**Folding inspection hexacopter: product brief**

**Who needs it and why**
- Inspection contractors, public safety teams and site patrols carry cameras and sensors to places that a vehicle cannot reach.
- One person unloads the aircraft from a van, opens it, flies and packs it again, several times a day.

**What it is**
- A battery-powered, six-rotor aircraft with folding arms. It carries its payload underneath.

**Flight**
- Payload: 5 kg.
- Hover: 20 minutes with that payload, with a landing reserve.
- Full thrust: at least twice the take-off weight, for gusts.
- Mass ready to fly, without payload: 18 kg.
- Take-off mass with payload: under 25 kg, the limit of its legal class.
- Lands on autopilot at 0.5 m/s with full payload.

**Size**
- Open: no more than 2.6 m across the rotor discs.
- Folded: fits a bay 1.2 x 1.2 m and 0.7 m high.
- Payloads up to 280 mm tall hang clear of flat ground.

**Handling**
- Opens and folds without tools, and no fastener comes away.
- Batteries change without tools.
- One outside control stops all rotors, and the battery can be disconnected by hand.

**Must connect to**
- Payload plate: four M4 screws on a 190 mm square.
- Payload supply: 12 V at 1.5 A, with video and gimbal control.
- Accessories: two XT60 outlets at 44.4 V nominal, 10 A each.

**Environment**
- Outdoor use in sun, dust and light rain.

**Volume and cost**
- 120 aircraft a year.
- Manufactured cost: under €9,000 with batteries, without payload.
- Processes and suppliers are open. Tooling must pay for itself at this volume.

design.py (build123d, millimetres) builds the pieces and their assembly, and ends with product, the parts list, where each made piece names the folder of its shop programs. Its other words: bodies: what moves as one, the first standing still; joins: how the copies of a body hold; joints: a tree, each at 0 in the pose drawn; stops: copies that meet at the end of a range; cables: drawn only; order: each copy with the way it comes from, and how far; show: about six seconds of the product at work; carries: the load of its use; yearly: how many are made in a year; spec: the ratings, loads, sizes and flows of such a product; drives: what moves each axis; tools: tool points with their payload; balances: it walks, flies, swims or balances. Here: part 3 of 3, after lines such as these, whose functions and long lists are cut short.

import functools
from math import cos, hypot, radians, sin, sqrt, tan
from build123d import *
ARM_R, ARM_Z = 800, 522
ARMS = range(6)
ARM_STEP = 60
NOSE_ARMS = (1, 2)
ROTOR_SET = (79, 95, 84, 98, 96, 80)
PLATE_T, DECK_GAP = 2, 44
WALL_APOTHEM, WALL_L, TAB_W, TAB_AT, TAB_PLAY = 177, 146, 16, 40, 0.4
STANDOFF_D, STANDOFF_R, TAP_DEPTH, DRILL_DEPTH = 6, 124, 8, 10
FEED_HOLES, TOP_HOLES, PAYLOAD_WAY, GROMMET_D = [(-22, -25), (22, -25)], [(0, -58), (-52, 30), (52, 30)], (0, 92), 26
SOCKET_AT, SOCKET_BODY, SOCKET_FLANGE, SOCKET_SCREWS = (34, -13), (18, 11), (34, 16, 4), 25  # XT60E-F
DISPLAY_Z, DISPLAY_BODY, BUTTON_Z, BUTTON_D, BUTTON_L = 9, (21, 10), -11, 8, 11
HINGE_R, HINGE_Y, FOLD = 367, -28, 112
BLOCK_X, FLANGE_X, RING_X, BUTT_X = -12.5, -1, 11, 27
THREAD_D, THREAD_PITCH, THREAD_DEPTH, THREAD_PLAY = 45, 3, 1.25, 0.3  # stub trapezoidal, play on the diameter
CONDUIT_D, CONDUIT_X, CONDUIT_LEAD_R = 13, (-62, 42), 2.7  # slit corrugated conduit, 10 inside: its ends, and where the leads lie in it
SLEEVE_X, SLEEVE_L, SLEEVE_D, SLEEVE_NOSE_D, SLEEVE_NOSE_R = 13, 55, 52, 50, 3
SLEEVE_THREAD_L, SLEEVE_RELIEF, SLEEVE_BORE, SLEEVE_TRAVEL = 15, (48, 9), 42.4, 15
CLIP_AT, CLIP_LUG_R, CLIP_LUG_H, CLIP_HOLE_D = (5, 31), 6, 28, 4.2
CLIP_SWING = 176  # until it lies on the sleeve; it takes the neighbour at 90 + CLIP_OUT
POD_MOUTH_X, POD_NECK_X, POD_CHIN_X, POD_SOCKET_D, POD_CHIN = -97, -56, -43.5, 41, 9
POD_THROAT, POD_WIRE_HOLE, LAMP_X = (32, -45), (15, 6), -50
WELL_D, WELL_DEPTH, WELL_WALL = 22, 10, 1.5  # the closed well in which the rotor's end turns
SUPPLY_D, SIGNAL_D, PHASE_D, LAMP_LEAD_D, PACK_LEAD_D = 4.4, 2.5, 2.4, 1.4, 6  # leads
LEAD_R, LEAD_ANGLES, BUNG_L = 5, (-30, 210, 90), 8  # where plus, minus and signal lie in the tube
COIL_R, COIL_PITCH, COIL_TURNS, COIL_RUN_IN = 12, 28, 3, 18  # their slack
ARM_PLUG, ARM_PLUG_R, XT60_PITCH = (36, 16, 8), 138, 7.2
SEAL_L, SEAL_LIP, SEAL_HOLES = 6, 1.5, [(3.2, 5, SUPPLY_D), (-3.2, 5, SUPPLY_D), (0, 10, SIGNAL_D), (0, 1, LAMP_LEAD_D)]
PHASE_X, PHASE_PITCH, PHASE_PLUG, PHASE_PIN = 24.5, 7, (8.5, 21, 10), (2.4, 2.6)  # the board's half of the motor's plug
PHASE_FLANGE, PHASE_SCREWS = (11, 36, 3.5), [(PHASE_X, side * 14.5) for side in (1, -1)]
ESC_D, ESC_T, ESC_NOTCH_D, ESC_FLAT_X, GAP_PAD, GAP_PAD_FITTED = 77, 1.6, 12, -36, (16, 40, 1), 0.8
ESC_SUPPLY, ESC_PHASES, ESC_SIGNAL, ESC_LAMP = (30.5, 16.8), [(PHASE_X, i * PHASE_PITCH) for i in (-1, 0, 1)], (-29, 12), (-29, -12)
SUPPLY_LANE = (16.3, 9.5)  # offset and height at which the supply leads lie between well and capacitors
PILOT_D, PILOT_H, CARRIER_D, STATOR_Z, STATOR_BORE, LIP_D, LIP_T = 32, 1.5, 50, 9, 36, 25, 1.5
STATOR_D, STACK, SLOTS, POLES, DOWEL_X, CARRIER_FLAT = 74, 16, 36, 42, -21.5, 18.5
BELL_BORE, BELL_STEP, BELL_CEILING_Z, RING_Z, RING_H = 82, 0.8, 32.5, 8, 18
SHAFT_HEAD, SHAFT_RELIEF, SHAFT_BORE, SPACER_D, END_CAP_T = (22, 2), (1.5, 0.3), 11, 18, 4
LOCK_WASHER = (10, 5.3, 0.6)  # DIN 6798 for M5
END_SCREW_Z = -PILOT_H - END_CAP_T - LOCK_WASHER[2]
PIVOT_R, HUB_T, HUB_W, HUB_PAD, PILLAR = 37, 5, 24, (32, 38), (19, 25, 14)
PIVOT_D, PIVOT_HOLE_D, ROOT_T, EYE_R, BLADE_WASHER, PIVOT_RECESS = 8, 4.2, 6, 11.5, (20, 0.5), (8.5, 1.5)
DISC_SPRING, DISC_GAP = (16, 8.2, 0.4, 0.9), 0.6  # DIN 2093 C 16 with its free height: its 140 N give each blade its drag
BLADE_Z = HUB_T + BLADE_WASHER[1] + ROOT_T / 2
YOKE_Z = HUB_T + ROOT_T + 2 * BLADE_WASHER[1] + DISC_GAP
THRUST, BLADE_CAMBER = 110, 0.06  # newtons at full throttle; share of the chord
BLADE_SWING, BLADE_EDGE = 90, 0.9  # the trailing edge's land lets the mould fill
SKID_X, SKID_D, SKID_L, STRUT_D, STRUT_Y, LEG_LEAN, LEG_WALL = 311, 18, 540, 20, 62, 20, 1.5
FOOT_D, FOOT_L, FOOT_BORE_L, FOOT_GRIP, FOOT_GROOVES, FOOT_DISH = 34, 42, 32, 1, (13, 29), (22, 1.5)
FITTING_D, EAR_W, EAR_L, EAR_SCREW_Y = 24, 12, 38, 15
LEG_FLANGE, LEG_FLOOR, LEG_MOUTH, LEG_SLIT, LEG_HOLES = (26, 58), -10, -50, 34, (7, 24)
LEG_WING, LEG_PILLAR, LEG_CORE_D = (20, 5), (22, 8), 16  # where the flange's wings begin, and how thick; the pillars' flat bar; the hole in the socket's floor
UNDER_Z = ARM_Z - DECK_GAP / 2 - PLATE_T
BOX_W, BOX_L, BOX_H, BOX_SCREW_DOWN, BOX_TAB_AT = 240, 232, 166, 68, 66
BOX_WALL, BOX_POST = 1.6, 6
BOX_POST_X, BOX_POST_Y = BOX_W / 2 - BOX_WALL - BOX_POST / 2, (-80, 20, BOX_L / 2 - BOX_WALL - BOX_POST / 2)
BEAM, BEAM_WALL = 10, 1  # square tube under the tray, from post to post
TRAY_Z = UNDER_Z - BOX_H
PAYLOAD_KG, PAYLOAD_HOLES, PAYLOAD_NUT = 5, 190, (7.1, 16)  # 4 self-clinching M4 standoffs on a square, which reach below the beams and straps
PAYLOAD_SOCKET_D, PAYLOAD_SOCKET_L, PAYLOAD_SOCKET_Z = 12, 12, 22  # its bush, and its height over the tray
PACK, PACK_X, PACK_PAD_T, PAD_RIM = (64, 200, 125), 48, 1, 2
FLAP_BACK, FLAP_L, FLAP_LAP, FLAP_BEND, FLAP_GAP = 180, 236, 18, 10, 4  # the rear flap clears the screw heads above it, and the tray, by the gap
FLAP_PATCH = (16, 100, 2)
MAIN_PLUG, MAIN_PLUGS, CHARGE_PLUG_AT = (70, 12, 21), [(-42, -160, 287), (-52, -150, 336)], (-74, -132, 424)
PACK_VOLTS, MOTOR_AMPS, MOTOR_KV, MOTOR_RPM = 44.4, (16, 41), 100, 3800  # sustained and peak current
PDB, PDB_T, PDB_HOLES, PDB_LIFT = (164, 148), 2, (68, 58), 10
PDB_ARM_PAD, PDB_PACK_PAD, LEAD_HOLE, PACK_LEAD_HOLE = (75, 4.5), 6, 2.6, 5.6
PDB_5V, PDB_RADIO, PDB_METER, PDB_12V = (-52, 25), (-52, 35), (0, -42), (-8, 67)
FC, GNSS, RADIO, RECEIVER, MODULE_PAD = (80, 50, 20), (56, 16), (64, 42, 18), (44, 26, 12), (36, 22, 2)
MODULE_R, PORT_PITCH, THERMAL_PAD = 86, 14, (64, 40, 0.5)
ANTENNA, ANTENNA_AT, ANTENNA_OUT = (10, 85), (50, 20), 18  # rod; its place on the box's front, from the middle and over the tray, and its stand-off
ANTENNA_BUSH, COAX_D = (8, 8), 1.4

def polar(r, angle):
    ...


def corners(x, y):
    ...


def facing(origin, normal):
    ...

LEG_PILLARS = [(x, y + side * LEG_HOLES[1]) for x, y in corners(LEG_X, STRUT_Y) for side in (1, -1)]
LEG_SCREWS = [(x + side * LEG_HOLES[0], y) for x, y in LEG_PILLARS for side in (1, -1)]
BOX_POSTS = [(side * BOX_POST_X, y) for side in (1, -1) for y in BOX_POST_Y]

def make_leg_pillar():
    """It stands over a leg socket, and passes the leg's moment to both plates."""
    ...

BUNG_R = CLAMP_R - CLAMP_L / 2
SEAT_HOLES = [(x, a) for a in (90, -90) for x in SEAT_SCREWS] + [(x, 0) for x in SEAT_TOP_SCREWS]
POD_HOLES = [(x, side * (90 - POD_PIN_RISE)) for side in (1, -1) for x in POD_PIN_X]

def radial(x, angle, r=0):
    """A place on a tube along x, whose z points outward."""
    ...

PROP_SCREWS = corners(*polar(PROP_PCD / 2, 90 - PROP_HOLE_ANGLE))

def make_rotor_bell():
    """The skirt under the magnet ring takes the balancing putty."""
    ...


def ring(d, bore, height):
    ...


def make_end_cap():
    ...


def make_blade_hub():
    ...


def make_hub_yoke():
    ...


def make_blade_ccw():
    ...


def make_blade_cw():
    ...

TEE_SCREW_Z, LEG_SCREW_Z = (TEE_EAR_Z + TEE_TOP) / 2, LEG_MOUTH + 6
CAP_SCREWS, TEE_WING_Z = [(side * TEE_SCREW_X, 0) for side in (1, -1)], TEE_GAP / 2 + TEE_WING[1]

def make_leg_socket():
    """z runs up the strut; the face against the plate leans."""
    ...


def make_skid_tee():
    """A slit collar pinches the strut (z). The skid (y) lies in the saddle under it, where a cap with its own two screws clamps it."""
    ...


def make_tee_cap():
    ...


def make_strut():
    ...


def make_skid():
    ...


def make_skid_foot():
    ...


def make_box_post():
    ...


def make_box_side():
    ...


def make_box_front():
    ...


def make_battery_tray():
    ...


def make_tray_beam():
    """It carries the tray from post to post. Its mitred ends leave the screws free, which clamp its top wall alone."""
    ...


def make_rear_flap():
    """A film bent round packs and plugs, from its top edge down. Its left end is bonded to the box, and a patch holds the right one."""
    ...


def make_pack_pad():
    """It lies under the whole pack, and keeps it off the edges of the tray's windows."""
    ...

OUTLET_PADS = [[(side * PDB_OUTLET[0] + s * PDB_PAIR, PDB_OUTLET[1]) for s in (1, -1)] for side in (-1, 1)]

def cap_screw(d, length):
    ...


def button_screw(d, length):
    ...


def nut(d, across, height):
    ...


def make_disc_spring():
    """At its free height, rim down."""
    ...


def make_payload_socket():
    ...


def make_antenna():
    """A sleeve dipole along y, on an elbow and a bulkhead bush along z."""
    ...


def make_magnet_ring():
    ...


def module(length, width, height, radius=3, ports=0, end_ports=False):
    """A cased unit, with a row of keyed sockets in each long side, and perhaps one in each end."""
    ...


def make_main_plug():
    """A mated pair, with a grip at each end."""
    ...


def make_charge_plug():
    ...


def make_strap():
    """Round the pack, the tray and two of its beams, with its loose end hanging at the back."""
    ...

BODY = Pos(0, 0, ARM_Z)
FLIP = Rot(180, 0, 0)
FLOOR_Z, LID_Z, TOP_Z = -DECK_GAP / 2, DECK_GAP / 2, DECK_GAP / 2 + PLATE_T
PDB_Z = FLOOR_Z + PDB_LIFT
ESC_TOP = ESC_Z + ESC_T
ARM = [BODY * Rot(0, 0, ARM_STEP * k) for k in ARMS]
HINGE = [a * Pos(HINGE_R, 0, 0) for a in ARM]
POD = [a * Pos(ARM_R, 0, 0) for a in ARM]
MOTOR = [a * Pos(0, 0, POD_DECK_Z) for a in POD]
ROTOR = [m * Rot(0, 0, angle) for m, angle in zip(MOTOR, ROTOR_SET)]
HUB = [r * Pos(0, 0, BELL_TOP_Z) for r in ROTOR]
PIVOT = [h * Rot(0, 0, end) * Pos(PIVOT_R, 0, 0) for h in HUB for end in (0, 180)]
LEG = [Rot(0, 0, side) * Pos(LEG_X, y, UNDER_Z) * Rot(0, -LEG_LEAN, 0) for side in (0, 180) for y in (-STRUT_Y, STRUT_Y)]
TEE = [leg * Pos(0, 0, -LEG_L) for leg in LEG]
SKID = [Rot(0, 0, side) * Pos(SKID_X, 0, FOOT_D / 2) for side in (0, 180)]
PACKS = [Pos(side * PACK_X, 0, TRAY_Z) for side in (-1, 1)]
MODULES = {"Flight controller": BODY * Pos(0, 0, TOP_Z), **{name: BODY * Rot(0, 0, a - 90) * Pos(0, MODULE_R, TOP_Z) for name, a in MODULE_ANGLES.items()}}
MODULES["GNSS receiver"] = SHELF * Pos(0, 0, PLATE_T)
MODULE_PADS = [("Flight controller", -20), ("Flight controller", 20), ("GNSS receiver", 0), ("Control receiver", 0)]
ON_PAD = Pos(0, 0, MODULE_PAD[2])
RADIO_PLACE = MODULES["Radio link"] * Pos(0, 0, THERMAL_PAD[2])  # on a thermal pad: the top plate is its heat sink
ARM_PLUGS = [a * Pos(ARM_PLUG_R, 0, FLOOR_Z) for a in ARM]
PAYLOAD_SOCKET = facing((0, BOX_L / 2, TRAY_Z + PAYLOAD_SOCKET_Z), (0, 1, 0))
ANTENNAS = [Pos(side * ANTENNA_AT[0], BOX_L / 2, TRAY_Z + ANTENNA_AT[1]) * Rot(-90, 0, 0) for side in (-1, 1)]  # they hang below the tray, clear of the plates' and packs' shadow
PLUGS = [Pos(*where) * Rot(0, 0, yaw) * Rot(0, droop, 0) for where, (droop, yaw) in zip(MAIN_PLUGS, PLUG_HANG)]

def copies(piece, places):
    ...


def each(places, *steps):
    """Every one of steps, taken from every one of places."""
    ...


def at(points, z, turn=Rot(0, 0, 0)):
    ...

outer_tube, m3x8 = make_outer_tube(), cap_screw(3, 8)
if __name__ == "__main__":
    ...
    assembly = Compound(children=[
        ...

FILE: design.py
        *copies(make_rotor_bell(), ROTOR),  # Rotor bell
        *copies(make_magnet_ring(), each(ROTOR, Pos(0, 0, RING_Z))),  # Magnet ring
        *copies(make_end_cap(), each(ROTOR, Pos(0, 0, -PILOT_H - END_CAP_T))),  # End cap
        *copies(ring(*LOCK_WASHER), each(ROTOR, Pos(0, 0, END_SCREW_Z))),  # End lock washer
        *copies(button_screw(5, 12), each(ROTOR, Pos(0, 0, END_SCREW_Z) * FLIP)),  # End screw
        *copies(make_blade_hub(), HUB),  # Blade hub
        *copies(cap_screw(3, 10), each(HUB, *at(PROP_SCREWS, HUB_T))),  # Hub screw
        *copies(make_hub_yoke(), each(HUB, Pos(0, 0, YOKE_Z))),  # Hub yoke
        *copies(button_screw(4, 16), each(PIVOT, Pos(0, 0, PIVOT_RECESS[1]) * FLIP)),  # Pivot screw
        *copies(ring(BLADE_WASHER[0], PIVOT_D + 0.2, BLADE_WASHER[1]), each(PIVOT, Pos(0, 0, HUB_T), Pos(0, 0, BLADE_Z + ROOT_T / 2))),  # Blade washer
        *copies(make_disc_spring(), each(PIVOT, Pos(0, 0, YOKE_Z - DISC_GAP))),  # Disc spring
        *copies(make_blade_cw(), each([p for i, p in enumerate(PIVOT) if i // 2 % 2 == 0], Pos(0, 0, BLADE_Z))),  # Blade CW
        *copies(make_blade_ccw(), each([p for i, p in enumerate(PIVOT) if i // 2 % 2 == 1], Pos(0, 0, BLADE_Z))),  # Blade CCW

        *copies(make_leg_socket(), LEG),  # Leg socket
        *copies(make_leg_pillar(), each([BODY], *at(LEG_PILLARS, FLOOR_Z))),  # Leg pillar
        *copies(cap_screw(4, 16), at(LEG_SCREWS, UNDER_Z - LEG_WING[1], FLIP)),  # Leg screw
        *copies(m3x8, each([BODY], *at(BOX_POSTS, FLOOR_Z))),  # Hanger screw
        *copies(make_strut(), each(LEG, Pos(0, 0, LEG_FLOOR) * Rot(0, 90, 0))),  # Strut
        *copies(make_skid_tee(), TEE),  # Skid tee
        *copies(make_tee_cap(), TEE),  # Tee cap

        *copies(cap_screw(3, 10), each(TEE, *at(CAP_SCREWS, TEE_WING_Z))),  # Skid screw
        *copies(cap_screw(3, 12), each(each(LEG, Pos(0, 0, LEG_SCREW_Z)) + each(TEE, Pos(0, 0, TEE_SCREW_Z)), *(facing((EAR_W / 2, side * EAR_SCREW_Y, 0), (1, 0, 0)) for side in (1, -1)))),  # Leg pinch screw
        *copies(make_skid(), each(SKID, Pos(0, -SKID_L / 2) * Rot(0, 0, 90))),  # Skid
        *copies(make_skid_foot(), each(SKID, *(facing((0, side * (SKID_L / 2 - FOOT_BORE_L), 0), (0, side, 0)) for side in (1, -1)))),  # Skid foot
        *copies(make_box_post(), [Pos(x, y, UNDER_Z) * Rot(0, 0, 90 * (y == BOX_POST_Y[-1])) for x, y in BOX_POSTS]),  # Box post
        *copies(make_box_side(), [Location(Plane.YZ.offset(x)) * Pos(0, TRAY_Z + BOX_H / 2) for x in (BOX_W / 2 - BOX_WALL, -BOX_W / 2)]),  # Box side
        Pos(0, BOX_L / 2, TRAY_Z + BOX_H / 2) * Rot(90, 0, 0) * make_box_front(),  # Box front-1
        *copies(button_screw(3, 6), [facing((side * BOX_W / 2, BOX_POST_Y[1], UNDER_Z - BOX_SCREW_DOWN), (side, 0, 0)) for side in (1, -1)]),  # Box screw
        *copies(button_screw(3, 6), [facing((side * BOX_POST_X, BOX_L / 2, UNDER_Z - BOX_SCREW_DOWN), (0, 1, 0)) for side in (1, -1)]),  # Box screw
        PAYLOAD_SOCKET * make_payload_socket(),  # Payload socket-1
        PAYLOAD_SOCKET * Pos(0, 0, -BOX_WALL) * FLIP * nut(PAYLOAD_SOCKET_D, 18, 6),  # Payload socket nut-1
        *copies(make_antenna(), ANTENNAS),  # Antenna
        *copies(nut(ANTENNA_BUSH[0], 13, 4), each(ANTENNAS, Pos(0, 0, -BOX_WALL) * FLIP)),  # Antenna nut
        Pos(0, 0, TRAY_Z - PLATE_T) * make_battery_tray(),  # Battery tray-1
        *copies(make_tray_beam(), at([(0, y) for y in BOX_POST_Y], TRAY_Z - PLATE_T - BEAM / 2)),  # Tray beam
        *copies(cap_screw(3, 10), at(BOX_POSTS, TRAY_Z - PLATE_T - BEAM_WALL, FLIP)),  # Tray screw
        *copies(ring(PAYLOAD_NUT[0], 4, PAYLOAD_NUT[1]), at(corners(PAYLOAD_HOLES / 2, PAYLOAD_HOLES / 2), TRAY_Z, FLIP)),  # Payload nut
        *copies(make_pack_pad(), PACKS),  # Pack pad
        *copies(module(*PACK, 4), each(PACKS, Pos(0, 0, PACK_PAD_T))),  # Battery pack
        *copies(make_strap(), PACKS),  # Battery strap
        *copies(make_main_plug(), PLUGS),  # Main plug
        Pos(*CHARGE_PLUG_AT) * make_charge_plug(),  # Charge plug-1
        Location(Plane.YZ.offset(BOX_W / 2)) * Pos((FLAP_LAP - BOX_L) / 2, TRAY_Z + BOX_H / 2) * module(*FLAP_PATCH, 0.5),  # Flap patch-1
        Pos(0, 0, UNDER_Z - FLAP_GAP) * make_rear_flap(),  # Rear flap-1
    ])

# ================================================================ Product

def numbered(piece, count, first=1):
    return [f"{piece}-{i}" for i in range(first, first + count)]


def of(k, piece, per=1):
    """The copies of a piece on arm k."""
    return numbered(piece, per, k * per + 1)


def one(k, piece):
    return f"{piece}-{k + 1}"


def outer_tube_of(k):
    kind = [j for j in ARMS if (j in NOSE_ARMS) == (k in NOSE_ARMS)]
    return one(kind.index(k), "Red outer tube" if k in NOSE_ARMS else "Outer tube")


def blades_of(k):
    return of(k // 2, "Blade CCW" if k % 2 else "Blade CW", 2)


def spot(place, x=0, y=0, z=0):
    return [round(v, 3) for v in (place * Pos(x, y, z)).position]


def way(place, x=0, y=0, z=0):
    return [round(v, 5) for v in ((place * Pos(x, y, z)).position - place.position).normalized()]


def made(name, material, finish, **more):
    return {name: {"folder": name.lower().replace(" ", "_"), "material": material, "finish": finish, **more}}


def bought(name, kind, finish=None, **more):
    return {name: {"bought": kind, **({"finish": finish} if finish else {}), **more}}


def thread(male, d, pitch, start, end):
    return {"male": male, "d": d, "pitch": pitch, "from": list(start), "to": list(end)}


AL, AL_HARD, SHAFT_STEEL = "aluminium 6061-T6", "aluminium 7075-T6", "stainless steel 420"
LAMINATE, RUBBER, NYLON, FILLED_NYLON, SHELL, FILM = "phenolic laminate", "rubber EPDM", "PA6", "PA6-GF30", "ASA", "PET"
BLACK, RED, CARBON, BRIGHT = "#151517 anodised", "#a3181c anodised", "#26272b paint", "stainless steel"
MOTOR_KIT = "frameless brushless outrunner motor, stator 74 x 16 with 36 slots and rotor with 42 magnets, 100 rpm/V, 48 V, 41 A peak"
pieces = {
    **made("Canopy", SHELL, "white plastic"),
    **made("Canopy post", AL, "aluminium"),
    **made("Bottom plate", AL_HARD, CARBON), **made("Top plate", AL_HARD, CARBON), **made("Battery tray", AL, CARBON),
    **made("Floor liner", FILM, "black plastic"), **made("Rear flap", FILM, "black plastic"), **made("Tray beam", AL, BLACK),
    **made("Side wall", LAMINATE, "#26272b plastic"), **made("Rear panel", LAMINATE, "#26272b plastic"),
    **made("Box side", LAMINATE, "#242b27 plastic"), **made("Box front", LAMINATE, "#242b27 plastic"),
    **made("Standoff", AL, RED), **made("Leg pillar", AL, BLACK), **made("Board spacer", AL, RED), **made("Box post", AL, BLACK),
    **made("Root clamp", AL, BLACK), **made("Shelf post", AL, RED), **made("Compass shelf", LAMINATE, "#26272b plastic"),
    **made("Inner tube", AL, CARBON), **made("Outer tube", AL, CARBON),
    "Red outer tube": {"folder": "outer_tube", "material": AL, "finish": "#d8241c paint"},
    **made("Inner seat", AL_HARD, BLACK), **made("Outer seat", AL_HARD, BLACK), **made("Hinge pin", SHAFT_STEEL, "stainless steel"),
    **made("Lock sleeve", AL, "#222226 anodised"),
    **made("Arm clip", NYLON, "black plastic"),
    **made("Pod base", AL, BLACK), **made("Pod cover", AL, BLACK), **made("Pod gasket", RUBBER, "black rubber"),
    **made("Controller board", "FR4", "green"), **made("Distribution board", "FR4", "green"),
    **made("Stator carrier", AL, "aluminium"), **made("Rotor bell", AL_HARD, BLACK), **made("Rotor shaft", SHAFT_STEEL, "blackened steel"),
    **made("Inner spacer", AL_HARD, "aluminium"), **made("Outer spacer", AL_HARD, "aluminium"), **made("Bell spacer", AL_HARD, "aluminium"), **made("End cap", AL_HARD, "aluminium"),
    **made("Blade hub", AL_HARD, BLACK), **made("Hub yoke", AL_HARD, "#2c2c30 anodised"),
    **made("Blade CW", FILLED_NYLON, "#4a4a52 plastic"), **made("Blade CCW", FILLED_NYLON, "#4a4a52 plastic"),
    **made("Leg socket", AL_HARD, BLACK), **made("Skid tee", AL, BLACK), **made("Tee cap", AL_HARD, BLACK),
    **made("Strut", AL_HARD, "#1a1a1d anodised"), **made("Skid", AL_HARD, "#26272b anodised"),
    **made("Skid foot", RUBBER, "black rubber"), **made("Pack pad", RUBBER, "black rubber"),

    **bought("Canopy screw", "ISO4762 M3x55"), **bought("Root pin screw", "ISO7380 M4x8"), **bought("Leg screw", "ISO4762 M4x16"), **bought("Payload nut", "STANDOFF M4x16"),
    **bought("Shelf screw", "ISO7380 M3x8", BRIGHT), **bought("Payload socket nut", "ISO4035 M12x1"), **bought("Socket screw", "ISO7380 M2.5x6"), **bought("Root pinch screw", "ISO4762 M3x20"),
    **bought("Bottom screw", "ISO4762 M3x8", BRIGHT), **bought("Top screw", "ISO4762 M3x8", BRIGHT), **bought("Hanger screw", "ISO4762 M3x8"), **bought("Tray screw", "ISO4762 M3x10", BRIGHT),
    **bought("Board screw", "ISO4762 M3x6"), **bought("Seat screw", "ISO7380 M3x5", BRIGHT), **bought("Clip screw", "ISO7380 M4x40", BRIGHT), **bought("Clip nut", "ISO10511 M4", BRIGHT), **bought("Pin clip", "DIN6799 5"),
    **bought("Hinge washer", "NYLON M6"), **bought("Sleeve O-ring", "ORING 40x1.5"), **bought("Tube pin", "ISO2338 3x6"),
    **bought("Pod pinch screw", "ISO4762 M3x14"), **bought("Pod screw", "ISO7380 M3x5", BRIGHT), **bought("Cover screw", "ISO10642 M3x10", BRIGHT),
    **bought("Motor screw", "ISO4762 M4x10"), **bought("Stator dowel", "ISO2338 3x8"), **bought("End screw", "ISO7380 M5x12", BRIGHT),
    **bought("Phase screw", "ISO7380 M2.5x6"), **bought("Controller screw", "ISO7380 M2.5x5"), **bought("Skid screw", "ISO4762 M3x10", BRIGHT), **bought("Antenna nut", "ISO4035 M8x0.75"),
    **bought("Bearing outer ring", "BEARING 6902"), **bought("Bearing inner ring", "BEARING 6902"),  # 6902-2RS, sealed, with C3 play
    **bought("Hub screw", "ISO4762 M3x10", BRIGHT), **bought("Pivot screw", "ISO7380 M4x16"),
    **bought("Leg pinch screw", "ISO4762 M3x12", BRIGHT), **bought("Box screw", "ISO7380 M3x6", BRIGHT), **bought("Button nut", "ISO4035 M8x0.75"),
    **bought("Safety button", "panel push button, momentary, 24 V 1 A, M8 x 0.75 bush", "black plastic", material="PA6", grams=3, threads=[thread(True, BUTTON_D, 0.75, (0, 0, 0), (0, 0, -BUTTON_L))]),
    **bought("Payload socket", "circular panel socket, 12 poles, keyed, 30 V 2 A, M12 x 1 bush", "black plastic", material="PA6", grams=9,
             threads=[thread(True, PAYLOAD_SOCKET_D, 1, (0, 0, 0), (0, 0, -PAYLOAD_SOCKET_L))]),
    **bought("Wave spring", "wave spring washer 23.5 x 27.6 x 0.3 for a 28 mm bearing, 1.4 free, 30 N at 1.0", "steel", material="stainless spring steel 301", grams=0.4, flexible=True),
    **bought("Canopy tape", "double-sided acrylic foam tape 18 x 36 x 1", "grey rubber", material="foam", grams=0.5),
    **bought("Joint grommet", "rubber grommet for an 18 mm hole, 13 inside", "black rubber", material="rubber", grams=1.4),
    **bought("End lock washer", "serrated spring lock washer 5.3 x 10 x 0.6", "steel", material="stainless spring steel 301", grams=0.2),
    **bought("Blade washer", "PTFE-faced steel thrust washer 8.2 x 20 x 0.5", "blackened steel", material="stainless steel 304", grams=0.9),
    **bought("Disc spring", "disc spring 16 x 8.2 x 0.4, 0.9 free, 155 N", "blackened steel", material="stainless spring steel 301", grams=0.5, flexible=True),
    **bought("Seat plug", "rubber blanking plug for an 8 mm hole", "black rubber", material="rubber", grams=0.5),
    **bought("Grommet", "rubber grommet for a 26 mm hole", "black rubber", material="rubber", grams=1.2),
    **bought("Cable seal", "slit rubber sealing insert for four cables, a grommet for a 15 mm hole", "black rubber", material="rubber", grams=1),
    **bought("Phase plug", "board plug, 3 poles, shrouded and keyed, 60 A", "#f2b21c plastic", material="PA6", grams=5),
    **bought("Phase socket", "sealed panel socket, 3 poles, keyed, with floating contacts, 60 A", "#f2b21c plastic", material="PA6", grams=7,
             threads=[thread(False, 2.5, 0.45, (0, y, 0), (0, y, PHASE_FLANGE[2])) for _, y in PHASE_SCREWS]),
    **bought("Shaft plug", "rubber blanking plug for an 11 mm hole", "black rubber", material="rubber", grams=1.8),
    **bought("Gap pad", "soft thermal gap pad 16 x 40 x 1, insulating, 6 W/m K, adhesive on one side", "grey rubber", material="silicone", grams=2),
    **bought("Antenna", "dual-band dipole antenna 2.4 and 5.8 GHz, elbow, M8 x 0.75 bush, with coaxial lead and plug", "black plastic", material="ABS", grams=16,
             threads=[thread(True, ANTENNA_BUSH[0], 0.75, (0, 0, 0), (0, 0, -ANTENNA_BUSH[1]))]),
    **bought("Tube bung", "slit rubber sealing insert for three cables, a grommet for a 32 mm hole", "black rubber", material="rubber", grams=8),
    **bought("Lead grommet", "slit rubber sealing insert for two cables, a grommet for a 26 mm hole", "black rubber", material="rubber", grams=3),
    **bought("Arm plug", "XT60 plug pair, 2 poles, 60 A", "#f2b21c plastic", material="PA6", grams=8),
    **bought("Module pad", "double-sided damping foam pad 36 x 22 x 2", "dark grey rubber", material="foam", grams=0.4),
    **bought("Thermal pad", "double-sided thermal adhesive pad 64 x 40 x 0.5, insulating", "grey rubber", material="rubber", grams=3),
    **bought("Stator", MOTOR_KIT, "copper", material="electrical steel M270-35A", grams=265),
    **bought("Magnet ring", MOTOR_KIT, "steel", material="mild steel S235", grams=100),
    **bought("Navigation lamp", "LED navigation lamp 12 V 0.5 W, M6 stem", "#e8e8e8 plastic", material="PC", grams=3, threads=[thread(True, 6, 1, (0, 0, 0), (0, 0, -6))]),
    **bought("Panel socket", "XT60E-F panel socket, 2 poles, 60 A", "#f2b21c plastic", material="PA6", grams=8,
             threads=[thread(False, 2.5, 0.45, (side * SOCKET_SCREWS / 2, 0, 0), (side * SOCKET_SCREWS / 2, 0, SOCKET_FLANGE[2])) for side in (1, -1)]),
    **bought("Voltage display", "panel voltmeter 5 to 60 V, two leads", "#b4b4b8 plastic", material="ABS", grams=5),
    **bought("Flight controller", "flight controller 5 V 3 W with gyroscopes, accelerometers and barometer", "#303236 plastic", material="ABS", grams=95),
    **bought("GNSS receiver", "GNSS receiver with compass, 5 V 1 W", "black plastic", material="ABS", grams=50),
    **bought("Radio link", "data and video radio link 12 V 8 W, 5.8 GHz, with coaxial socket", "#55585e paint", material=AL, grams=75),
    **bought("Control receiver", "radio control receiver 5 V 0.5 W, 2.4 GHz, with coaxial socket", "black plastic", material="ABS", grams=15),
    **bought("Battery pack", "lithium polymer battery pack 6S 22.2 V 22 Ah 25C with protection board and thermistor", "#101012 plastic", material="ABS", grams=2750),
    **bought("Battery strap", "hook-and-loop battery strap 20 x 800", "#d42a22 plastic", material="fabric", grams=16),
    **bought("Flap patch", "self-adhesive hook-and-loop patch pair 16 x 100, 2 thick when closed", "black plastic", material="fabric", grams=3),
    **bought("Main plug", "anti-spark plug pair, 2 poles, 150 A, 300 A peak", "#1c3f94 plastic", material="PA6", grams=32),
    **bought("Charge plug", "XT60 charging plug, 2 poles", "#e2b23c plastic", material="PA6", grams=6),
}

UP, DOWN = [0, 0, 1], [0, 0, -1]
UNSCREWED = SLEEVE_TRAVEL / THREAD_PITCH * 360
bodies, joints, joins, stops, drives = {"frame": []}, [], [], [], []
for k in ARMS:
    n, before, second = k + 1, (k - 1) % 6 + 1, (k - 2) % 6 + 1
    bodies[f"arm {n}"] = [outer_tube_of(k), *(one(k, piece) for piece in (
        "Outer seat", "Joint grommet", "Sleeve O-ring", "Tube pin", "Pod base", "Navigation lamp", "Cable seal", "Phase socket", "Pod cover", "Pod gasket", "Gap pad", "Controller board",
        "Phase plug", "Stator carrier", "Stator dowel", "Stator", "Outer spacer", "Wave spring")), *of(k, "Phase screw", 2), *of(k, "Controller screw", 4),
        *of(k, "Hinge washer", 2), *of(k, "Pod pinch screw", 2), *of(k, "Pod screw", 4), *of(k, "Cover screw", 4), *of(k, "Motor screw", 4), *of(k, "Bearing outer ring", 2)]
    bodies[f"sleeve {n}"] = of(k, "Lock sleeve")
    bodies[f"clip {n}"] = of(k, "Arm clip")
    bodies[f"rotor {n}"] = [*(one(k, piece) for piece in ("Rotor bell", "Magnet ring", "Rotor shaft", "Shaft plug", "Inner spacer", "Bell spacer", "End cap", "End lock washer", "End screw", "Blade hub", "Hub yoke")),
                            *of(k, "Bearing inner ring", 2), *of(k, "Hub screw", 4), *of(k, "Pivot screw", 2), *of(k, "Blade washer", 4), *of(k, "Disc spring", 2)]
    # An arm folds across its neighbour's place, so that one starts first, with the propellers turned along their arms.
    room = {f"lock {n}": UNSCREWED, f"lock {before}": UNSCREWED, f"fold {before}": 60,
            **{f"rotor {j}": -ROTOR_SET[j - 1] for j in (n, before, second)}}
    joints += [
        {"name": f"fold {n}", "type": "hinge", "on": "frame", "moves": f"arm {n}", "at": spot(HINGE[k], y=HINGE_Y), "axis": DOWN, "range": [0, FOLD], "after": room},
        # The sleeve rides on the arm, but its thread is on the frame's inner seat
        {"name": f"lock {n}", "type": "screw", "on": f"arm {n}", "moves": f"sleeve {n}", "at": spot(HINGE[k], SLEEVE_X), "axis": way(HINGE[k], 1), "pitch": THREAD_PITCH,
         "range": [0, UNSCREWED], "comes_out": True, "holds_by": [one(k, "Sleeve O-ring"), one(k, "Lock sleeve")]},
        {"name": f"clip {n}", "type": "hinge", "on": "frame", "moves": f"clip {n}", "at": spot(HINGE[k], *CLIP_AT), "axis": DOWN, "range": [0, CLIP_SWING],
         "holds_by": [one(k, "Clip screw"), one(k, "Arm clip")]},
        {"name": f"rotor {n}", "type": "hinge", "on": f"arm {n}", "moves": f"rotor {n}", "at": spot(MOTOR[k], z=STATOR_Z), "axis": UP}]
    stops += [{"joint": f"fold {n}", "at": angle, "between": [one(k, "Outer seat"), one(k, "Inner seat")]} for angle in (0, FOLD)]
    for i, (blade, letter) in enumerate(zip(blades_of(k), "ab")):
        bodies[f"blade {n}{letter}"] = [blade]
        joints.append({"name": f"blade {n}{letter}", "type": "hinge", "on": f"rotor {n}", "moves": f"blade {n}{letter}", "at": spot(PIVOT[2 * k + i], z=HUB_T), "axis": UP,
                       "range": [-BLADE_SWING, BLADE_SWING], "holds_by": [of(k, "Blade washer", 4)[2 * i + 1], blade]})
        stops += [{"joint": f"blade {n}{letter}", "at": angle, "between": [blade, one(k, "Blade hub")]} for angle in (-BLADE_SWING, BLADE_SWING)]
    rated, peak = (round(9.55 / MOTOR_KV * amps, 1) for amps in MOTOR_AMPS)
    drives.append({"joint": f"rotor {n}", "by": [one(k, "Stator"), one(k, "Magnet ring")], "rated": rated, "peak": peak, "speed": 6 * MOTOR_RPM, "brake": False})
    joins += [[one(k, a), one(k, b), how] for a, b, how in (
        ("Inner tube", "Root clamp", "clamp"), ("Inner tube", "Inner seat", "glue"), ("Seat plug", "Inner seat", "press"), ("Stator", "Stator carrier", "glue"),
        ("Tube bung", "Inner tube", "press"), ("Tube pin", "Outer seat", "press"), ("Shaft plug", "Rotor shaft", "press"),
        ("Cable seal", "Pod base", "press"), ("Stator dowel", "Stator carrier", "press"), ("Magnet ring", "Rotor bell", "glue"), ("Gap pad", "Pod cover", "glue"), ("Phase plug", "Controller board", "solder"))]
    joins += [[outer_tube_of(k), one(k, "Outer seat"), "glue"], [outer_tube_of(k), one(k, "Pod base"), "clamp"]]
    joins += [[one(k, "Canopy tape"), other, "glue"] for other in (one(k, "Canopy post"), "Canopy-1")]
    joins += [[washer, one(k, "Outer seat"), "press"] for washer in of(k, "Hinge washer", 2)]
    # Only the board's half of an arm plug is stuck to its pad
    joins += [[one(k, "Module pad"), "Bottom plate-1", "glue"], [one(k, "Arm plug"), one(k, "Module pad"), "glue"]]
    joins += [[bearing, one(k, "Stator carrier"), how] for bearing, how in zip(of(k, "Bearing outer ring", 2), ("glue", "press"))]
for i in range(4):
    joins += [[one(i, "Strut"), one(i, "Leg socket"), "clamp"], [one(i, "Strut"), one(i, "Skid tee"), "clamp"],
              [one(i // 2, "Skid"), one(i, "Skid tee"), "clamp"], [one(i // 2, "Skid"), one(i, "Tee cap"), "clamp"],
              [one(i, "Skid foot"), one(i // 2, "Skid"), "press"], [one(i, "Payload nut"), "Battery tray-1", "press"]]
for i, (name, _) in enumerate(MODULE_PADS, len(ARMS)):
    joins += [[one(i, "Module pad"), "Compass shelf-1" if name == "GNSS receiver" else "Top plate-1", "glue"], [f"{name}-1", one(i, "Module pad"), "glue"]]
for i in range(2):
    joins += [[one(i, "Pack pad"), "Battery tray-1", "glue"], [one(i, "Battery strap"), one(i, "Battery pack"), "tie"]]
for i, plug in enumerate(PLUGS):
    bodies[f"plug {i + 1}"] = of(i, "Main plug")
    joints.append({"name": f"plug {i + 1}", "type": "ball", "on": "frame", "moves": f"plug {i + 1}", "at": spot(plug, -MAIN_PLUG[0] / 2), "axis": way(plug, 1), "range": [-10, 10], "slack": True})
joins += [["Voltage display-1", "Rear panel-1", "glue"], ["Thermal pad-1", "Top plate-1", "glue"], ["Radio link-1", "Thermal pad-1", "glue"], ["Floor liner-1", "Bottom plate-1", "glue"]]
# One half of the patch is glued to the box and the other to the flap; it peels open between them
joins += [["Rear flap-1", "Box side-2", "glue"], ["Flap patch-1", "Box side-1", "glue"], ["Flap patch-1", "Rear flap-1", "glue"]]


# ---- Order of assembly
# Leads have no step. An arm's supply pair is soldered to its controller, drawn through from the pod with the signal lead, laid into the slit inserts, and gets its plug at the root.
# The motor's tails are potted in the phase socket, which the board's plug enters as the cover shuts. All leads are joined before the top plate, the avionics' after it
# Balancing has no step. Each bell is balanced with its magnets and shaft, by putty; blades are paired by their moment, and each propeller is trimmed to 2 g mm (G6.3)
# The tubes are bonded in a jig, and the pods are pinched with their motor faces levelled on a fixture

def put(names, direction=None, travel=30, **more):
    return {"put": [names] if isinstance(names, str) else names, **({"from": direction, "travel": travel} if direction else {}), **more}


def every(piece, per=1):
    return numbered(piece, 6 * per)


def radial_screws(k, piece, holes):
    names = of(k, piece, len(holes))
    return [put([name for name, (_, a) in zip(names, holes) if a == angle], way(ARM[k] * radial(0, angle), z=1), 12) for angle in sorted({a for _, a in holes})]


def inner_arm_steps(k):
    out = way(ARM[k], 1)
    return [{"group": f"inner arm {k + 1}", "steps": [
        put(one(k, "Inner tube")), put(one(k, "Inner seat"), out, 70), *radial_screws(k, "Seat screw", SEAT_HOLES), put(one(k, "Seat plug"), UP, 10),
        put(one(k, "Arm clip"), way(ARM[k], y=1), 25), put(one(k, "Clip screw"), UP, 50), put(one(k, "Clip nut"), DOWN, 20)]},
        put(f"@inner arm {k + 1}", out, 60), put(one(k, "Root pin screw"), way(ARM[k], y=-1), 20), put(of(k, "Root pinch screw", 2), UP, 40)]


def outer_arm_steps(k):
    out, washers = way(ARM[k], 1), of(k, "Hinge washer", 2)
    return [{"group": f"outer arm {k + 1}", "steps": [
        put(one(k, "Outer seat")), put(one(k, "Joint grommet"), out, 50), put(one(k, "Sleeve O-ring"), out, 35), put(outer_tube_of(k), out, 45), put(one(k, "Tube pin"), UP, 12),
        put(washers[0], UP, 20), put(washers[1], DOWN, 20)]},
        put(f"@outer arm {k + 1}", out, 45), put(one(k, "Hinge pin"), UP, 60), put(one(k, "Pin clip"), way(ARM[k], y=-1), 20), put(one(k, "Lock sleeve"), out, 380, lead=THREAD_PITCH, at=spot(HINGE[k]))]


def pod_steps(k):
    n, out, outer, inner = k + 1, way(ARM[k], 1), of(k, "Bearing outer ring", 2), of(k, "Bearing inner ring", 2)
    return [
        {"group": f"bell {n}", "steps": [put(one(k, "Rotor bell")), put(one(k, "Magnet ring"), DOWN, 35), put(one(k, "Rotor shaft"), UP, 50), put(one(k, "Shaft plug"), UP, 10),
                                         put(one(k, "Bell spacer"), DOWN, 45)]},
        {"group": f"motor {n}", "steps": [
            put(one(k, "Stator carrier")), put([outer[1], inner[1]], DOWN, 35), put(one(k, "Outer spacer"), DOWN, 30), put(one(k, "Inner spacer"), DOWN, 30), put(one(k, "Wave spring"), DOWN, 15),
            put([outer[0], inner[0]], DOWN, 15), put(one(k, "Stator dowel"), UP, 30), put(one(k, "Stator"), UP, 35), put(f"@bell {n}", UP, 45), put(one(k, "End cap"), DOWN, 10),
            put(one(k, "End lock washer"), DOWN, 10), put(one(k, "End screw"), DOWN, 20)]},
        {"group": f"board {n}", "steps": [put(one(k, "Controller board")), put(one(k, "Phase plug"), UP, 10)]},
        {"group": f"controller {n}", "steps": [
            put(one(k, "Pod cover")), put(one(k, "Gap pad"), UP, 10), put(one(k, "Pod gasket"), UP, 10), put(f"@board {n}", UP, 10), put(of(k, "Controller screw", 4), UP, 20)]},
        {"group": f"pod {n}", "steps": [
            put(one(k, "Pod base")), put(one(k, "Phase socket"), UP, 25), put(f"@motor {n}", UP, 20), put(of(k, "Motor screw", 4) + of(k, "Phase screw", 2), DOWN, 40),
            put(one(k, "Navigation lamp"), DOWN, 15)]},
        put(f"@pod {n}", out, 55), *radial_screws(k, "Pod screw", POD_HOLES), put(of(k, "Pod pinch screw", 2), way(ARM[k], y=-1), 30),
        put(one(k, "Cable seal"), path=[[12 * v for v in out], [0, 0, -30]]), put(f"@controller {n}", DOWN, 20), put(of(k, "Cover screw", 4), DOWN, 20),
        put(one(k, "Tube bung"), path=[[-15 * v for v in out], [0, 0, 50]])]


def propeller_steps(k):
    washers = of(k, "Blade washer", 4)
    return [{"group": f"propeller {k + 1}", "steps": [
        put(one(k, "Blade hub")), put(washers[0::2], UP, 15), put(blades_of(k), UP, 15), put(washers[1::2], UP, 15),
        put(of(k, "Disc spring", 2), UP, 15), put(one(k, "Hub yoke"), UP, 15), put(of(k, "Pivot screw", 2), DOWN, 25)]},
        put(f"@propeller {k + 1}", UP, 20)]


def gear_steps(side):
    legs, down = (2 * side, 2 * side + 1), way(LEG[2 * side], z=-1)
    feet, across = of(side, "Skid foot", 2), way(LEG[2 * side], 1)
    return [
        put([one(i, "Strut") for i in legs], down, 40), put([one(i, "Skid tee") for i in legs], down, 40), put(one(side, "Skid"), down, 30),
        put([one(i, "Tee cap") for i in legs], down, 20), put(of(side, "Skid screw", 4), way(LEG[2 * side], z=1), 20),
        put(feet[0], way(SKID[side], y=1), 45), put(feet[1], way(SKID[side], y=-1), 45),
        put(of(side, "Leg pinch screw", 4) + of(side + 2, "Leg pinch screw", 4), across, 25)]


BACK, FRONT = [0, -1, 0], [0, 1, 0]
order = [
    put("Bottom plate-1"), put("Floor liner-1", UP, 10), put(numbered("Lead grommet", 2) + [one(len(TOP_HOLES), "Grommet")], UP, 10),
    put(numbered("Board spacer", 4) + every("Standoff") + every("Root clamp") + numbered("Leg pillar", 8), UP, 20), put(numbered("Board screw", 4) + numbered("Bottom screw", 30), DOWN, 20),
    put(numbered("Leg socket", 4) + every("Box post"), DOWN, 20), put(numbered("Leg screw", 16), DOWN, 50), put(every("Hanger screw"), UP, 60),
    put("Distribution board-1", UP, 50), put(numbered("Board screw", 4, 5), UP, 50),
    *(step for k in ARMS for step in inner_arm_steps(k)),
    *(step for k in ARMS for step in outer_arm_steps(k) + pod_steps(k)),
    put(every("Module pad"), UP, 50), put(every("Arm plug"), UP, 50),
    {"group": "panel", "steps": [put("Rear panel-1"), put(numbered("Panel socket", 2) + ["Voltage display-1", "Safety button-1"], BACK, 25),
                                 put(numbered("Socket screw", 4) + ["Button nut-1"], FRONT, 25)]},
    put("@panel", UP, 60), put(numbered("Side wall", 5), UP, 60),
    {"group": "lid", "steps": [put("Top plate-1"), put(numbered("Grommet", len(TOP_HOLES)) + numbered("Shelf post", 3), UP, 10), put(numbered("Shelf screw", 3), DOWN, 20)]},
    put("@lid", UP, 20), put(numbered("Top screw", 46), UP, 20), put("Compass shelf-1", UP, 20), put(numbered("Shelf screw", 3, 4), UP, 20),
    put(numbered("Module pad", len(MODULE_PADS), len(ARMS) + 1) + ["Thermal pad-1"], UP, 20), put([f"{name}-1" for name in MODULES], UP, 30),
    put("Box side-1", DOWN, 180), put("Box screw-1", [1, 0, 0], 12), put("Box side-2", DOWN, 180), put("Box screw-2", [-1, 0, 0], 12),
    {"group": "front", "steps": [put("Box front-1"), put(["Payload socket-1", *numbered("Antenna", 2)], FRONT, 20), put(["Payload socket nut-1", *numbered("Antenna nut", 2)], BACK, 20)]},
    put("@front", DOWN, 180), put(numbered("Box screw", 2, 3), FRONT, 12),
    {"group": "tray", "steps": [put("Battery tray-1"), put(numbered("Payload nut", 4) + numbered("Pack pad", 2), UP, 10)]},
    put("@tray", DOWN, 80), put(numbered("Tray beam", 3), DOWN, 20), put(every("Tray screw"), DOWN, 20), *gear_steps(0), *gear_steps(1),
    *(step for k in ARMS for step in propeller_steps(k)), put(every("Hub screw", 4), UP, 30),
    put(every("Canopy post"), UP, 20), put(every("Canopy screw"), DOWN, 60), put(every("Canopy tape"), UP, 10), put("Canopy-1", UP, 100),
    put(numbered("Battery pack", 2), BACK, 240), put(numbered("Battery strap", 2), in_place="threaded"),
    put(numbered("Main plug", 2) + ["Charge plug-1"], BACK, 40),
    put("Flap patch-1", [1, 0, 0], 12), put("Rear flap-1", BACK, 100),
]


# ---- Cables

def via(place, point, direction, body="frame"):
    return [body, spot(place, *point), way(place, *direction)]


def cable(d, colour, *through):
    return {"d": d, "finish": f"{colour} plastic", "through": list(through)}


WORLD, X, Y, Z = Pos(0, 0, 0), (1, 0, 0), (0, 1, 0), (0, 0, 1)
POLES_OF_A_PAIR = ((1, "red"), (-1, "black"))
PDB_TOP, MODULE_Z = PDB_Z + PDB_T, TOP_Z + MODULE_PAD[2]
FC_PORT_Z = MODULE_Z + FC[2] / 2


def arm_cables(k):
    """Supply pair and signal lead, coiled in the inner tube with twice the 60 mm that the fold takes, and led through the joint in a conduit; then phases and lamp.
    In the pod the supply pair runs to the board's far end, which leaves it the slack to let the cover down off the phase socket."""
    a, pod, arm, plug = ARM[k], POD[k], f"arm {k + 1}", ARM_PLUGS[k] * ON_PAD * Pos(0, 0, ARM_PLUG[2] / 2)
    port = (FC[0] / 2, 0) if k % 3 == 0 else (PORT_PITCH, FC[1] / 2)
    port = [value * (1 if along > 0 else -1) for value, along in zip(port, polar(1, ARM_STEP * k))]
    *supply_holes, signal_hole, lamp_hole = (hole[:2] for hole in SEAL_HOLES)

    def sealed(y, z):
        return [via(pod, (POD_THROAT[1] + x, y, z), X, arm) for x in (0, SEAL_L + SEAL_LIP)]

    def joint(y, z):
        return [via(HINGE[k], (CONDUIT_X[0], y, z), X), via(HINGE[k], (BUTT_X - SEAL_LIP, y, z), X, arm), via(HINGE[k], (CONDUIT_X[1], y, z), X, arm)]

    def along_arm(angle):
        lies, start, quarters, rise = polar(LEAD_R, angle), BUNG_R + BUNG_L + COIL_RUN_IN, 4 * COIL_TURNS, COIL_PITCH / 4
        coil = []
        for i in range(1, quarters):
            r = COIL_R if 1 < i < quarters - 1 else (COIL_R + LEAD_R) / 2
            coil.append(via(a, (start + rise * (i - 1), *polar(r, angle + 90 * i)), (rise, *polar(r * radians(90), angle + 90 * (i + 1)))))
        return [via(a, (BUNG_R - SEAL_LIP, *lies), X), via(a, (BUNG_R + BUNG_L, *lies), X), *coil, *joint(*polar(CONDUIT_LEAD_R, angle)), via(pod, (POD_MOUTH_X, *lies), X, arm)]

    def tail(i):
        """From the socket's flange round the carrier, and up into one of three neighbouring coils."""
        coil = 90 + 360 / SLOTS * (1 - i)
        return [via(MOTOR[k], (PHASE_X + 3 * i, PHASE_FLANGE[1] / 2, PHASE_FLANGE[2] / 2), (-0.4, 1, 0), arm), via(MOTOR[k], (*polar(31.5 + 2.6 * i, 60), PHASE_FLANGE[2] / 2), (*polar(1, 150), 0), arm),
                via(MOTOR[k], (*polar(31.5, coil), STATOR_Z - 3), (*polar(1, coil + 90), 1), arm)]

    def hooked(x, y, z):
        """Past its socket and back into it."""
        return [via(pod, (x + 12, y / 2, z + 3), (0, y, 0), arm), via(pod, (x + 3, y, z), (-1, 0, 0), arm)]

    supply = []
    for (s, colour), angle, hole in zip(POLES_OF_A_PAIR, LEAD_ANGLES, supply_holes):
        pin, end, (lane, z) = s * XT60_PITCH / 2, ARM_PLUG[0] / 2, SUPPLY_LANE
        supply += [cable(SUPPLY_D, colour, via(a, (PDB_ARM_PAD[0], s * PDB_ARM_PAD[1], PDB_TOP), Z), via(a, (PDB_ARM_PAD[0] + 14, s * SUPPLY_D / 2, 4), X), via(plug, (-end, pin, 0), X)),
                   cable(SUPPLY_D, colour, via(plug, (end, pin, 0), X), *along_arm(angle), *sealed(*hole), *(via(pod, (x, s * lane, z), X, arm) for x in (-WELL_D / 2, ESC_SUPPLY[0] - z - 2)),
                         via(pod, (ESC_SUPPLY[0], s * ESC_SUPPLY[1], ESC_TOP), DOWN, arm))]
    return [
        *supply,
        cable(CONDUIT_D, "black", *joint(0, 0)),
        cable(SIGNAL_D, "white", via(BODY, (*port, FC_PORT_Z), (port[0], 0, 0) if k % 3 == 0 else (0, port[1], 0)), via(a, (85, 0, FC_PORT_Z), X), via(a, (140, 0, 2), X),
              *along_arm(LEAD_ANGLES[2]), *sealed(*signal_hole), *hooked(*ESC_SIGNAL, ESC_TOP + 2.5)),
        *(cable(PHASE_D, colour, *tail(i)) for i, colour in enumerate(("blue", "yellow", "orange"), -1)),
        cable(LAMP_LEAD_D, "grey", via(pod, (LAMP_X - 1, 0, 6 - POD_SOCKET_D / 2), Z, arm), via(pod, (LAMP_X - 1.5, 0, -5), Z, arm), *sealed(*lamp_hole),
              via(pod, (ESC_FLAT_X + 3, 0, 3.2), (1, 0, 0.4), arm), *hooked(*ESC_LAMP, ESC_TOP + 2.5))]


def pack_cables(s, colour):
    """One pole of each pack to its plug, and from the plug up through the bottom plate into the distribution board."""
    end, pole, under = MAIN_PLUG[0] / 2, 5 * s, ARM_Z + PDB_Z
    (left_x, feed_y), (right_x, _), rear, over = *FEED_HOLES, -PACK[1] / 2, TRAY_Z + PACK[2] + 12
    low, high = PLUGS
    return [
        cable(PACK_LEAD_D, colour, via(low, (end, 0, -pole), X, "plug 1"), via(WORLD, (34 + 5 * s, -168 - 3 * s, 312), Z), via(WORLD, (26, -132 - 4 * s, 362 + 4 * s), (0, 0.6, 1)),
              via(WORLD, (PACK_X - 22, rear, 386 + 6 * s), Y)),
        cable(PACK_LEAD_D, colour, via(low, (-end, 0, pole), (-1, 0, 0), "plug 1"), via(WORLD, (-101 + 4 * s, -160, 335), Z), via(WORLD, (-98 + 4 * s, -146, 428), (0, 0.2, 1)),
              via(WORLD, (-62 + 4 * s, -106 - 5 * s, over), (1, 0.5, 0)), via(WORLD, (right_x + s * PDB_PACK_PAD, feed_y - 28, over), (0.2, 1, 0)),
              via(WORLD, (right_x + s * PDB_PACK_PAD, feed_y, UNDER_Z - 2), Z), via(WORLD, (right_x + s * PDB_PACK_PAD, feed_y, under), Z)),
        cable(PACK_LEAD_D, colour, via(high, (end, 0, -pole), X, "plug 2"), via(WORLD, (12 + 4 * s, -168, 346 - 3 * s), (0, 0.3, 1)), via(WORLD, (-14, -132, 396 + 5 * s), (-0.7, 0.6, 0.4)),
              via(WORLD, (22 - PACK_X, rear, 402 + 6 * s), Y)),
        cable(PACK_LEAD_D, colour, via(high, (-end, 0, pole), (-1, 0, 0), "plug 2"), via(WORLD, (-100 + 4 * s, -104, 384 + 3 * s), (0, 0.6, 1)), via(WORLD, (-100 + 4 * s, -74, 440), (0, 0.3, 1)),
              via(WORLD, (-66, feed_y - 14 - 6 * s, over), (1, 0.3, 0)), via(WORLD, (left_x + s * PDB_PACK_PAD, feed_y, UNDER_Z - 2), Z), via(WORLD, (left_x + s * PDB_PACK_PAD, feed_y, under), Z))]

def panel_cables():
    back, (hole_x, hole_y) = -WALL_APOTHEM - PLATE_T / 2, TOP_HOLES[0]
    return [
        *(cable(SUPPLY_D, colour, via(BODY, (side * SOCKET_AT[0] + s * XT60_PITCH / 2, back + 14, SOCKET_AT[1]), Y), via(BODY, (x, y - 20, 10), Y), via(BODY, (x, y, PDB_TOP), DOWN))
          for side, pads in zip((-1, 1), OUTLET_PADS) for (s, colour), (x, y) in zip(POLES_OF_A_PAIR, pads)),
        cable(2, "grey", via(BODY, (0, back + 10, DISPLAY_Z), Y), via(BODY, (8, -STANDOFF_R, 15), Y), via(BODY, (0, PDB_METER[1] - 18, 14), Y), via(BODY, (*PDB_METER, PDB_TOP), DOWN)),
        cable(2, "grey", via(BODY, (-2, back + BUTTON_L + 4, BUTTON_Z), Y), via(BODY, (-7, -STANDOFF_R, BUTTON_Z), Y), via(BODY, (0, -90, -2), Y), via(BODY, (hole_x, hole_y - 4, LID_Z), Z),
              via(BODY, (0, hole_y + 12, FC_PORT_Z), Y), via(BODY, (0, -FC[1] / 2, FC_PORT_Z), Y))]


def deck_cables():
    radio, receiver = RADIO_PLACE, MODULES["Control receiver"] * ON_PAD
    return [
        cable(3, "red", via(BODY, (*PDB_5V, PDB_TOP), Z), via(BODY, (*PDB_5V, TOP_Z + 2), Z), via(BODY, (-43, 36, 46), (0.5, 1, 0)), via(BODY, (-28, 42, 42), (0.6, -0.6, -0.5)),
              via(BODY, (-28, FC[1] / 2, FC_PORT_Z), BACK)),
        cable(3, "red", via(BODY, (*PDB_RADIO, PDB_TOP), Z), via(BODY, (*PDB_RADIO, TOP_Z + 2), Z), via(BODY, (-62, 14, 44), BACK), via(radio, (14, -RADIO[1] / 2, RADIO[2] / 2), Y)),
        cable(3, "black", via(MODULES["GNSS receiver"] * ON_PAD, (0, -GNSS[0] / 2, 6), BACK), via(BODY, (0, 43, 52), (0, -0.3, -1)), via(BODY, (0, FC[1] / 2, FC_PORT_Z), BACK)),
        cable(2.5, "black", via(radio, (-14, -RADIO[1] / 2, RADIO[2] / 2), BACK), via(BODY, (-28, -FC[1] / 2, FC_PORT_Z), Y)),
        cable(2.5, "black", via(receiver, (0, -RECEIVER[1] / 2, RECEIVER[2] / 2), BACK), via(BODY, (28, -FC[1] / 2, FC_PORT_Z), Y))]


def payload_cables():
    """Power, video and gimbal control: from the payload socket up between the packs, and through the bottom plate."""
    (x, y), (_, left, right), socket = PAYLOAD_WAY, TOP_HOLES, (BOX_L / 2 - PAYLOAD_SOCKET_L, TRAY_Z + PAYLOAD_SOCKET_Z)

    def risen(side):
        return [via(WORLD, (side, *socket), BACK), via(WORLD, (side, y - 4, socket[1] + 18), Z), via(BODY, (x + 2 * side, y, FLOOR_Z - PLATE_T - 2), Z), via(BODY, (x + 2 * side, y, FLOOR_Z + 6), Z)]

    return [
        cable(3, "red", *risen(0), via(BODY, (PDB_12V[0] / 2, (y + PDB_12V[1]) / 2, 12), BACK), via(BODY, (*PDB_12V, PDB_TOP), DOWN)),
        cable(3, "blue", *risen(-3.2), via(BODY, (-30, 62, 10), (-1, -0.7, 0)), via(BODY, (left[0] - 5, left[1], LID_Z), Z), via(BODY, (left[0] - 16, 10, 50), BACK),
              via(RADIO_PLACE, (0, -RADIO[1] / 2 - 13, 20), (0, 0.3, -1)), via(RADIO_PLACE, (0, -RADIO[1] / 2, RADIO[2] / 2), Y)),
        cable(2.5, "black", *risen(3.2), via(BODY, (32, 56, 8), (1, -1, 0)), via(BODY, (*right, LID_Z), Z), via(BODY, (43, 38, 44), (-0.5, 1, 0)), via(BODY, (2 * PORT_PITCH, 42, 42), (-0.6, -0.6, -0.5)),
              via(BODY, (2 * PORT_PITCH, FC[1] / 2, FC_PORT_Z), BACK))]


def antenna_cables():
    """From each antenna along the box's front, up between the packs, and through both plates into the end of its radio."""
    (x, y), z, leads = PAYLOAD_WAY, TRAY_Z + ANTENNA_AT[1], []
    for side, antenna, hole, unit, size in zip((-1, 1), ANTENNAS, TOP_HOLES[1:], (RADIO_PLACE, MODULES["Control receiver"] * ON_PAD), (RADIO, RECEIVER)):
        end = -side * size[0] / 2
        leads.append(cable(COAX_D, "black", via(antenna, (0, 0, -ANTENNA_BUSH[1]), DOWN), via(WORLD, (side * (ANTENNA_AT[0] - 6), PACK[1] / 2 + 3.5, z + 1), (-side, 0, 0.3)),
                           via(WORLD, (side * 20, PACK[1] / 2 + 5, z + 20), (-side, 0, 1.5)), via(WORLD, (side * 4, y + 6, z + 70), Z), via(BODY, (x + side * 4, y + 6, FLOOR_Z + 6), Z),
                           via(BODY, (side * 40, y - 22, 8), (side, -1.2, 0)), via(BODY, (hole[0] + side * 6, hole[1] - 6, LID_Z), Z), via(BODY, (hole[0] + side * 22, hole[1] - 12, LID_Z + 16), (side, -1, 0)),
                           via(unit, (end, 0, size[2] / 2), (side, 0, 0))))
    return leads


# Rails and what they reach:
#   44.4 V (50.4 full), 54 A in hover, 246 A for seconds: two 6S packs, each through its blue plug and two 8 AWG leads, put in series on the distribution board.
#       Their link of two 125 A fuses opens only for a short on the board itself: every branch has a smaller fuse of its own. A shunt gives the flight controller the current.
#       Each arm: a 60 A fuse, and a 12 AWG pair (41 A peak) through an arm plug to the pod's controller board, which drives the stator through a keyed three-pole plug
#       and senses the rotor's angle from its phases. The board measures its current, limits it to 41 A, and shuts its gates at 66 A.
#       Both panel sockets are outlets of this one rail, each behind a 15 A fuse on 12 AWG; the voltage display reads it behind 0.5 A.
#   12 V, 2 A: fused step-down converter on the distribution board, to the payload socket alone, which also carries video (to the radio link) and gimbal control (to the flight controller).
#   12 V, 1 A: a second fused converter, to the radio link alone.
#   5 V, 1 A: fused step-down converter on the distribution board, to the flight controller, which feeds the GNSS and control receivers by their data leads.
#   12 V, 0.3 A in each pod: the controller board's own converter, for its gate drivers and the navigation lamp.
#   Radio link and control receiver: each has a coaxial lead to an antenna of its own under the box's front.
#   Stop: the safety button is an input of the flight controller and cuts all six throttle signals (white leads); the handset's stop switch does the same through the control receiver.
#       Pulling either blue plug opens the main rail.
cables = [*(c for k in ARMS for c in arm_cables(k)), *(c for s, colour in POLES_OF_A_PAIR for c in pack_cables(s, colour)), *panel_cables(), *deck_cables(), *payload_cables(), *antenna_cables(),
          *(cable(3, colour, via(WORLD, (CHARGE_PLUG_AT[0] + 4 * s, -PACK[1] / 2, CHARGE_PLUG_AT[2] + 4), BACK), via(Pos(*CHARGE_PLUG_AT), (4 * s, 0, 0), BACK)) for s, colour in POLES_OF_A_PAIR)]


def on_all_arms(joint, value):
    return {joint.format(k + 1): value(k) if callable(value) else value for k in ARMS}


def stowed(share):
    """Sleeves unscrewed, hubs turned square to their arms, and blades laid back along them."""
    return {**on_all_arms("lock {}", share * UNSCREWED), **on_all_arms("rotor {}", lambda k: share * (90 - ROTOR_SET[k])),
            **on_all_arms("blade {}a", share * BLADE_SWING), **on_all_arms("blade {}b", -share * BLADE_SWING)}


def spun_up(turns):
    return on_all_arms("rotor {}", lambda k: (1 if k % 2 else -1) * 360 * turns)


product = {
    "name": "Folding inspection hexacopter",
    "yearly": 120,
    "pieces": pieces, "bodies": bodies, "joins": joins, "joints": joints, "stops": stops, "drives": drives, "cables": cables, "order": order,
    "balances": True,
    "tools": [{"on": "Battery tray-1", "at": [0, 0, TRAY_Z - PAYLOAD_NUT[1]], "payload_kg": PAYLOAD_KG}],
    "show": [{"move": stowed(1), "seconds": 0.8}, {"move": on_all_arms("fold {}", FOLD), "seconds": 1.2}, {"move": on_all_arms("fold {}", 0), "seconds": 1.2}, {"move": stowed(0), "seconds": 0.8},
             {"move": spun_up(1), "seconds": 0.8}, {"move": spun_up(7), "seconds": 2.2, "steady": True}],
    "carries": [{"on": ["Battery tray-1"], "newtons": round(9.81 * PAYLOAD_KG)}],
    "spec": {"grams": 18000,
             "volts": PACK_VOLTS, "watts": 2400, "run_hours": 0.33, "loads": [{"on": "Pod base-1", "newtons": THRUST, "way": UP, "at": spot(MOTOR[0])}],
             "mates": [["Battery tray-1", f"holes {PAYLOAD_HOLES}"]]},
}
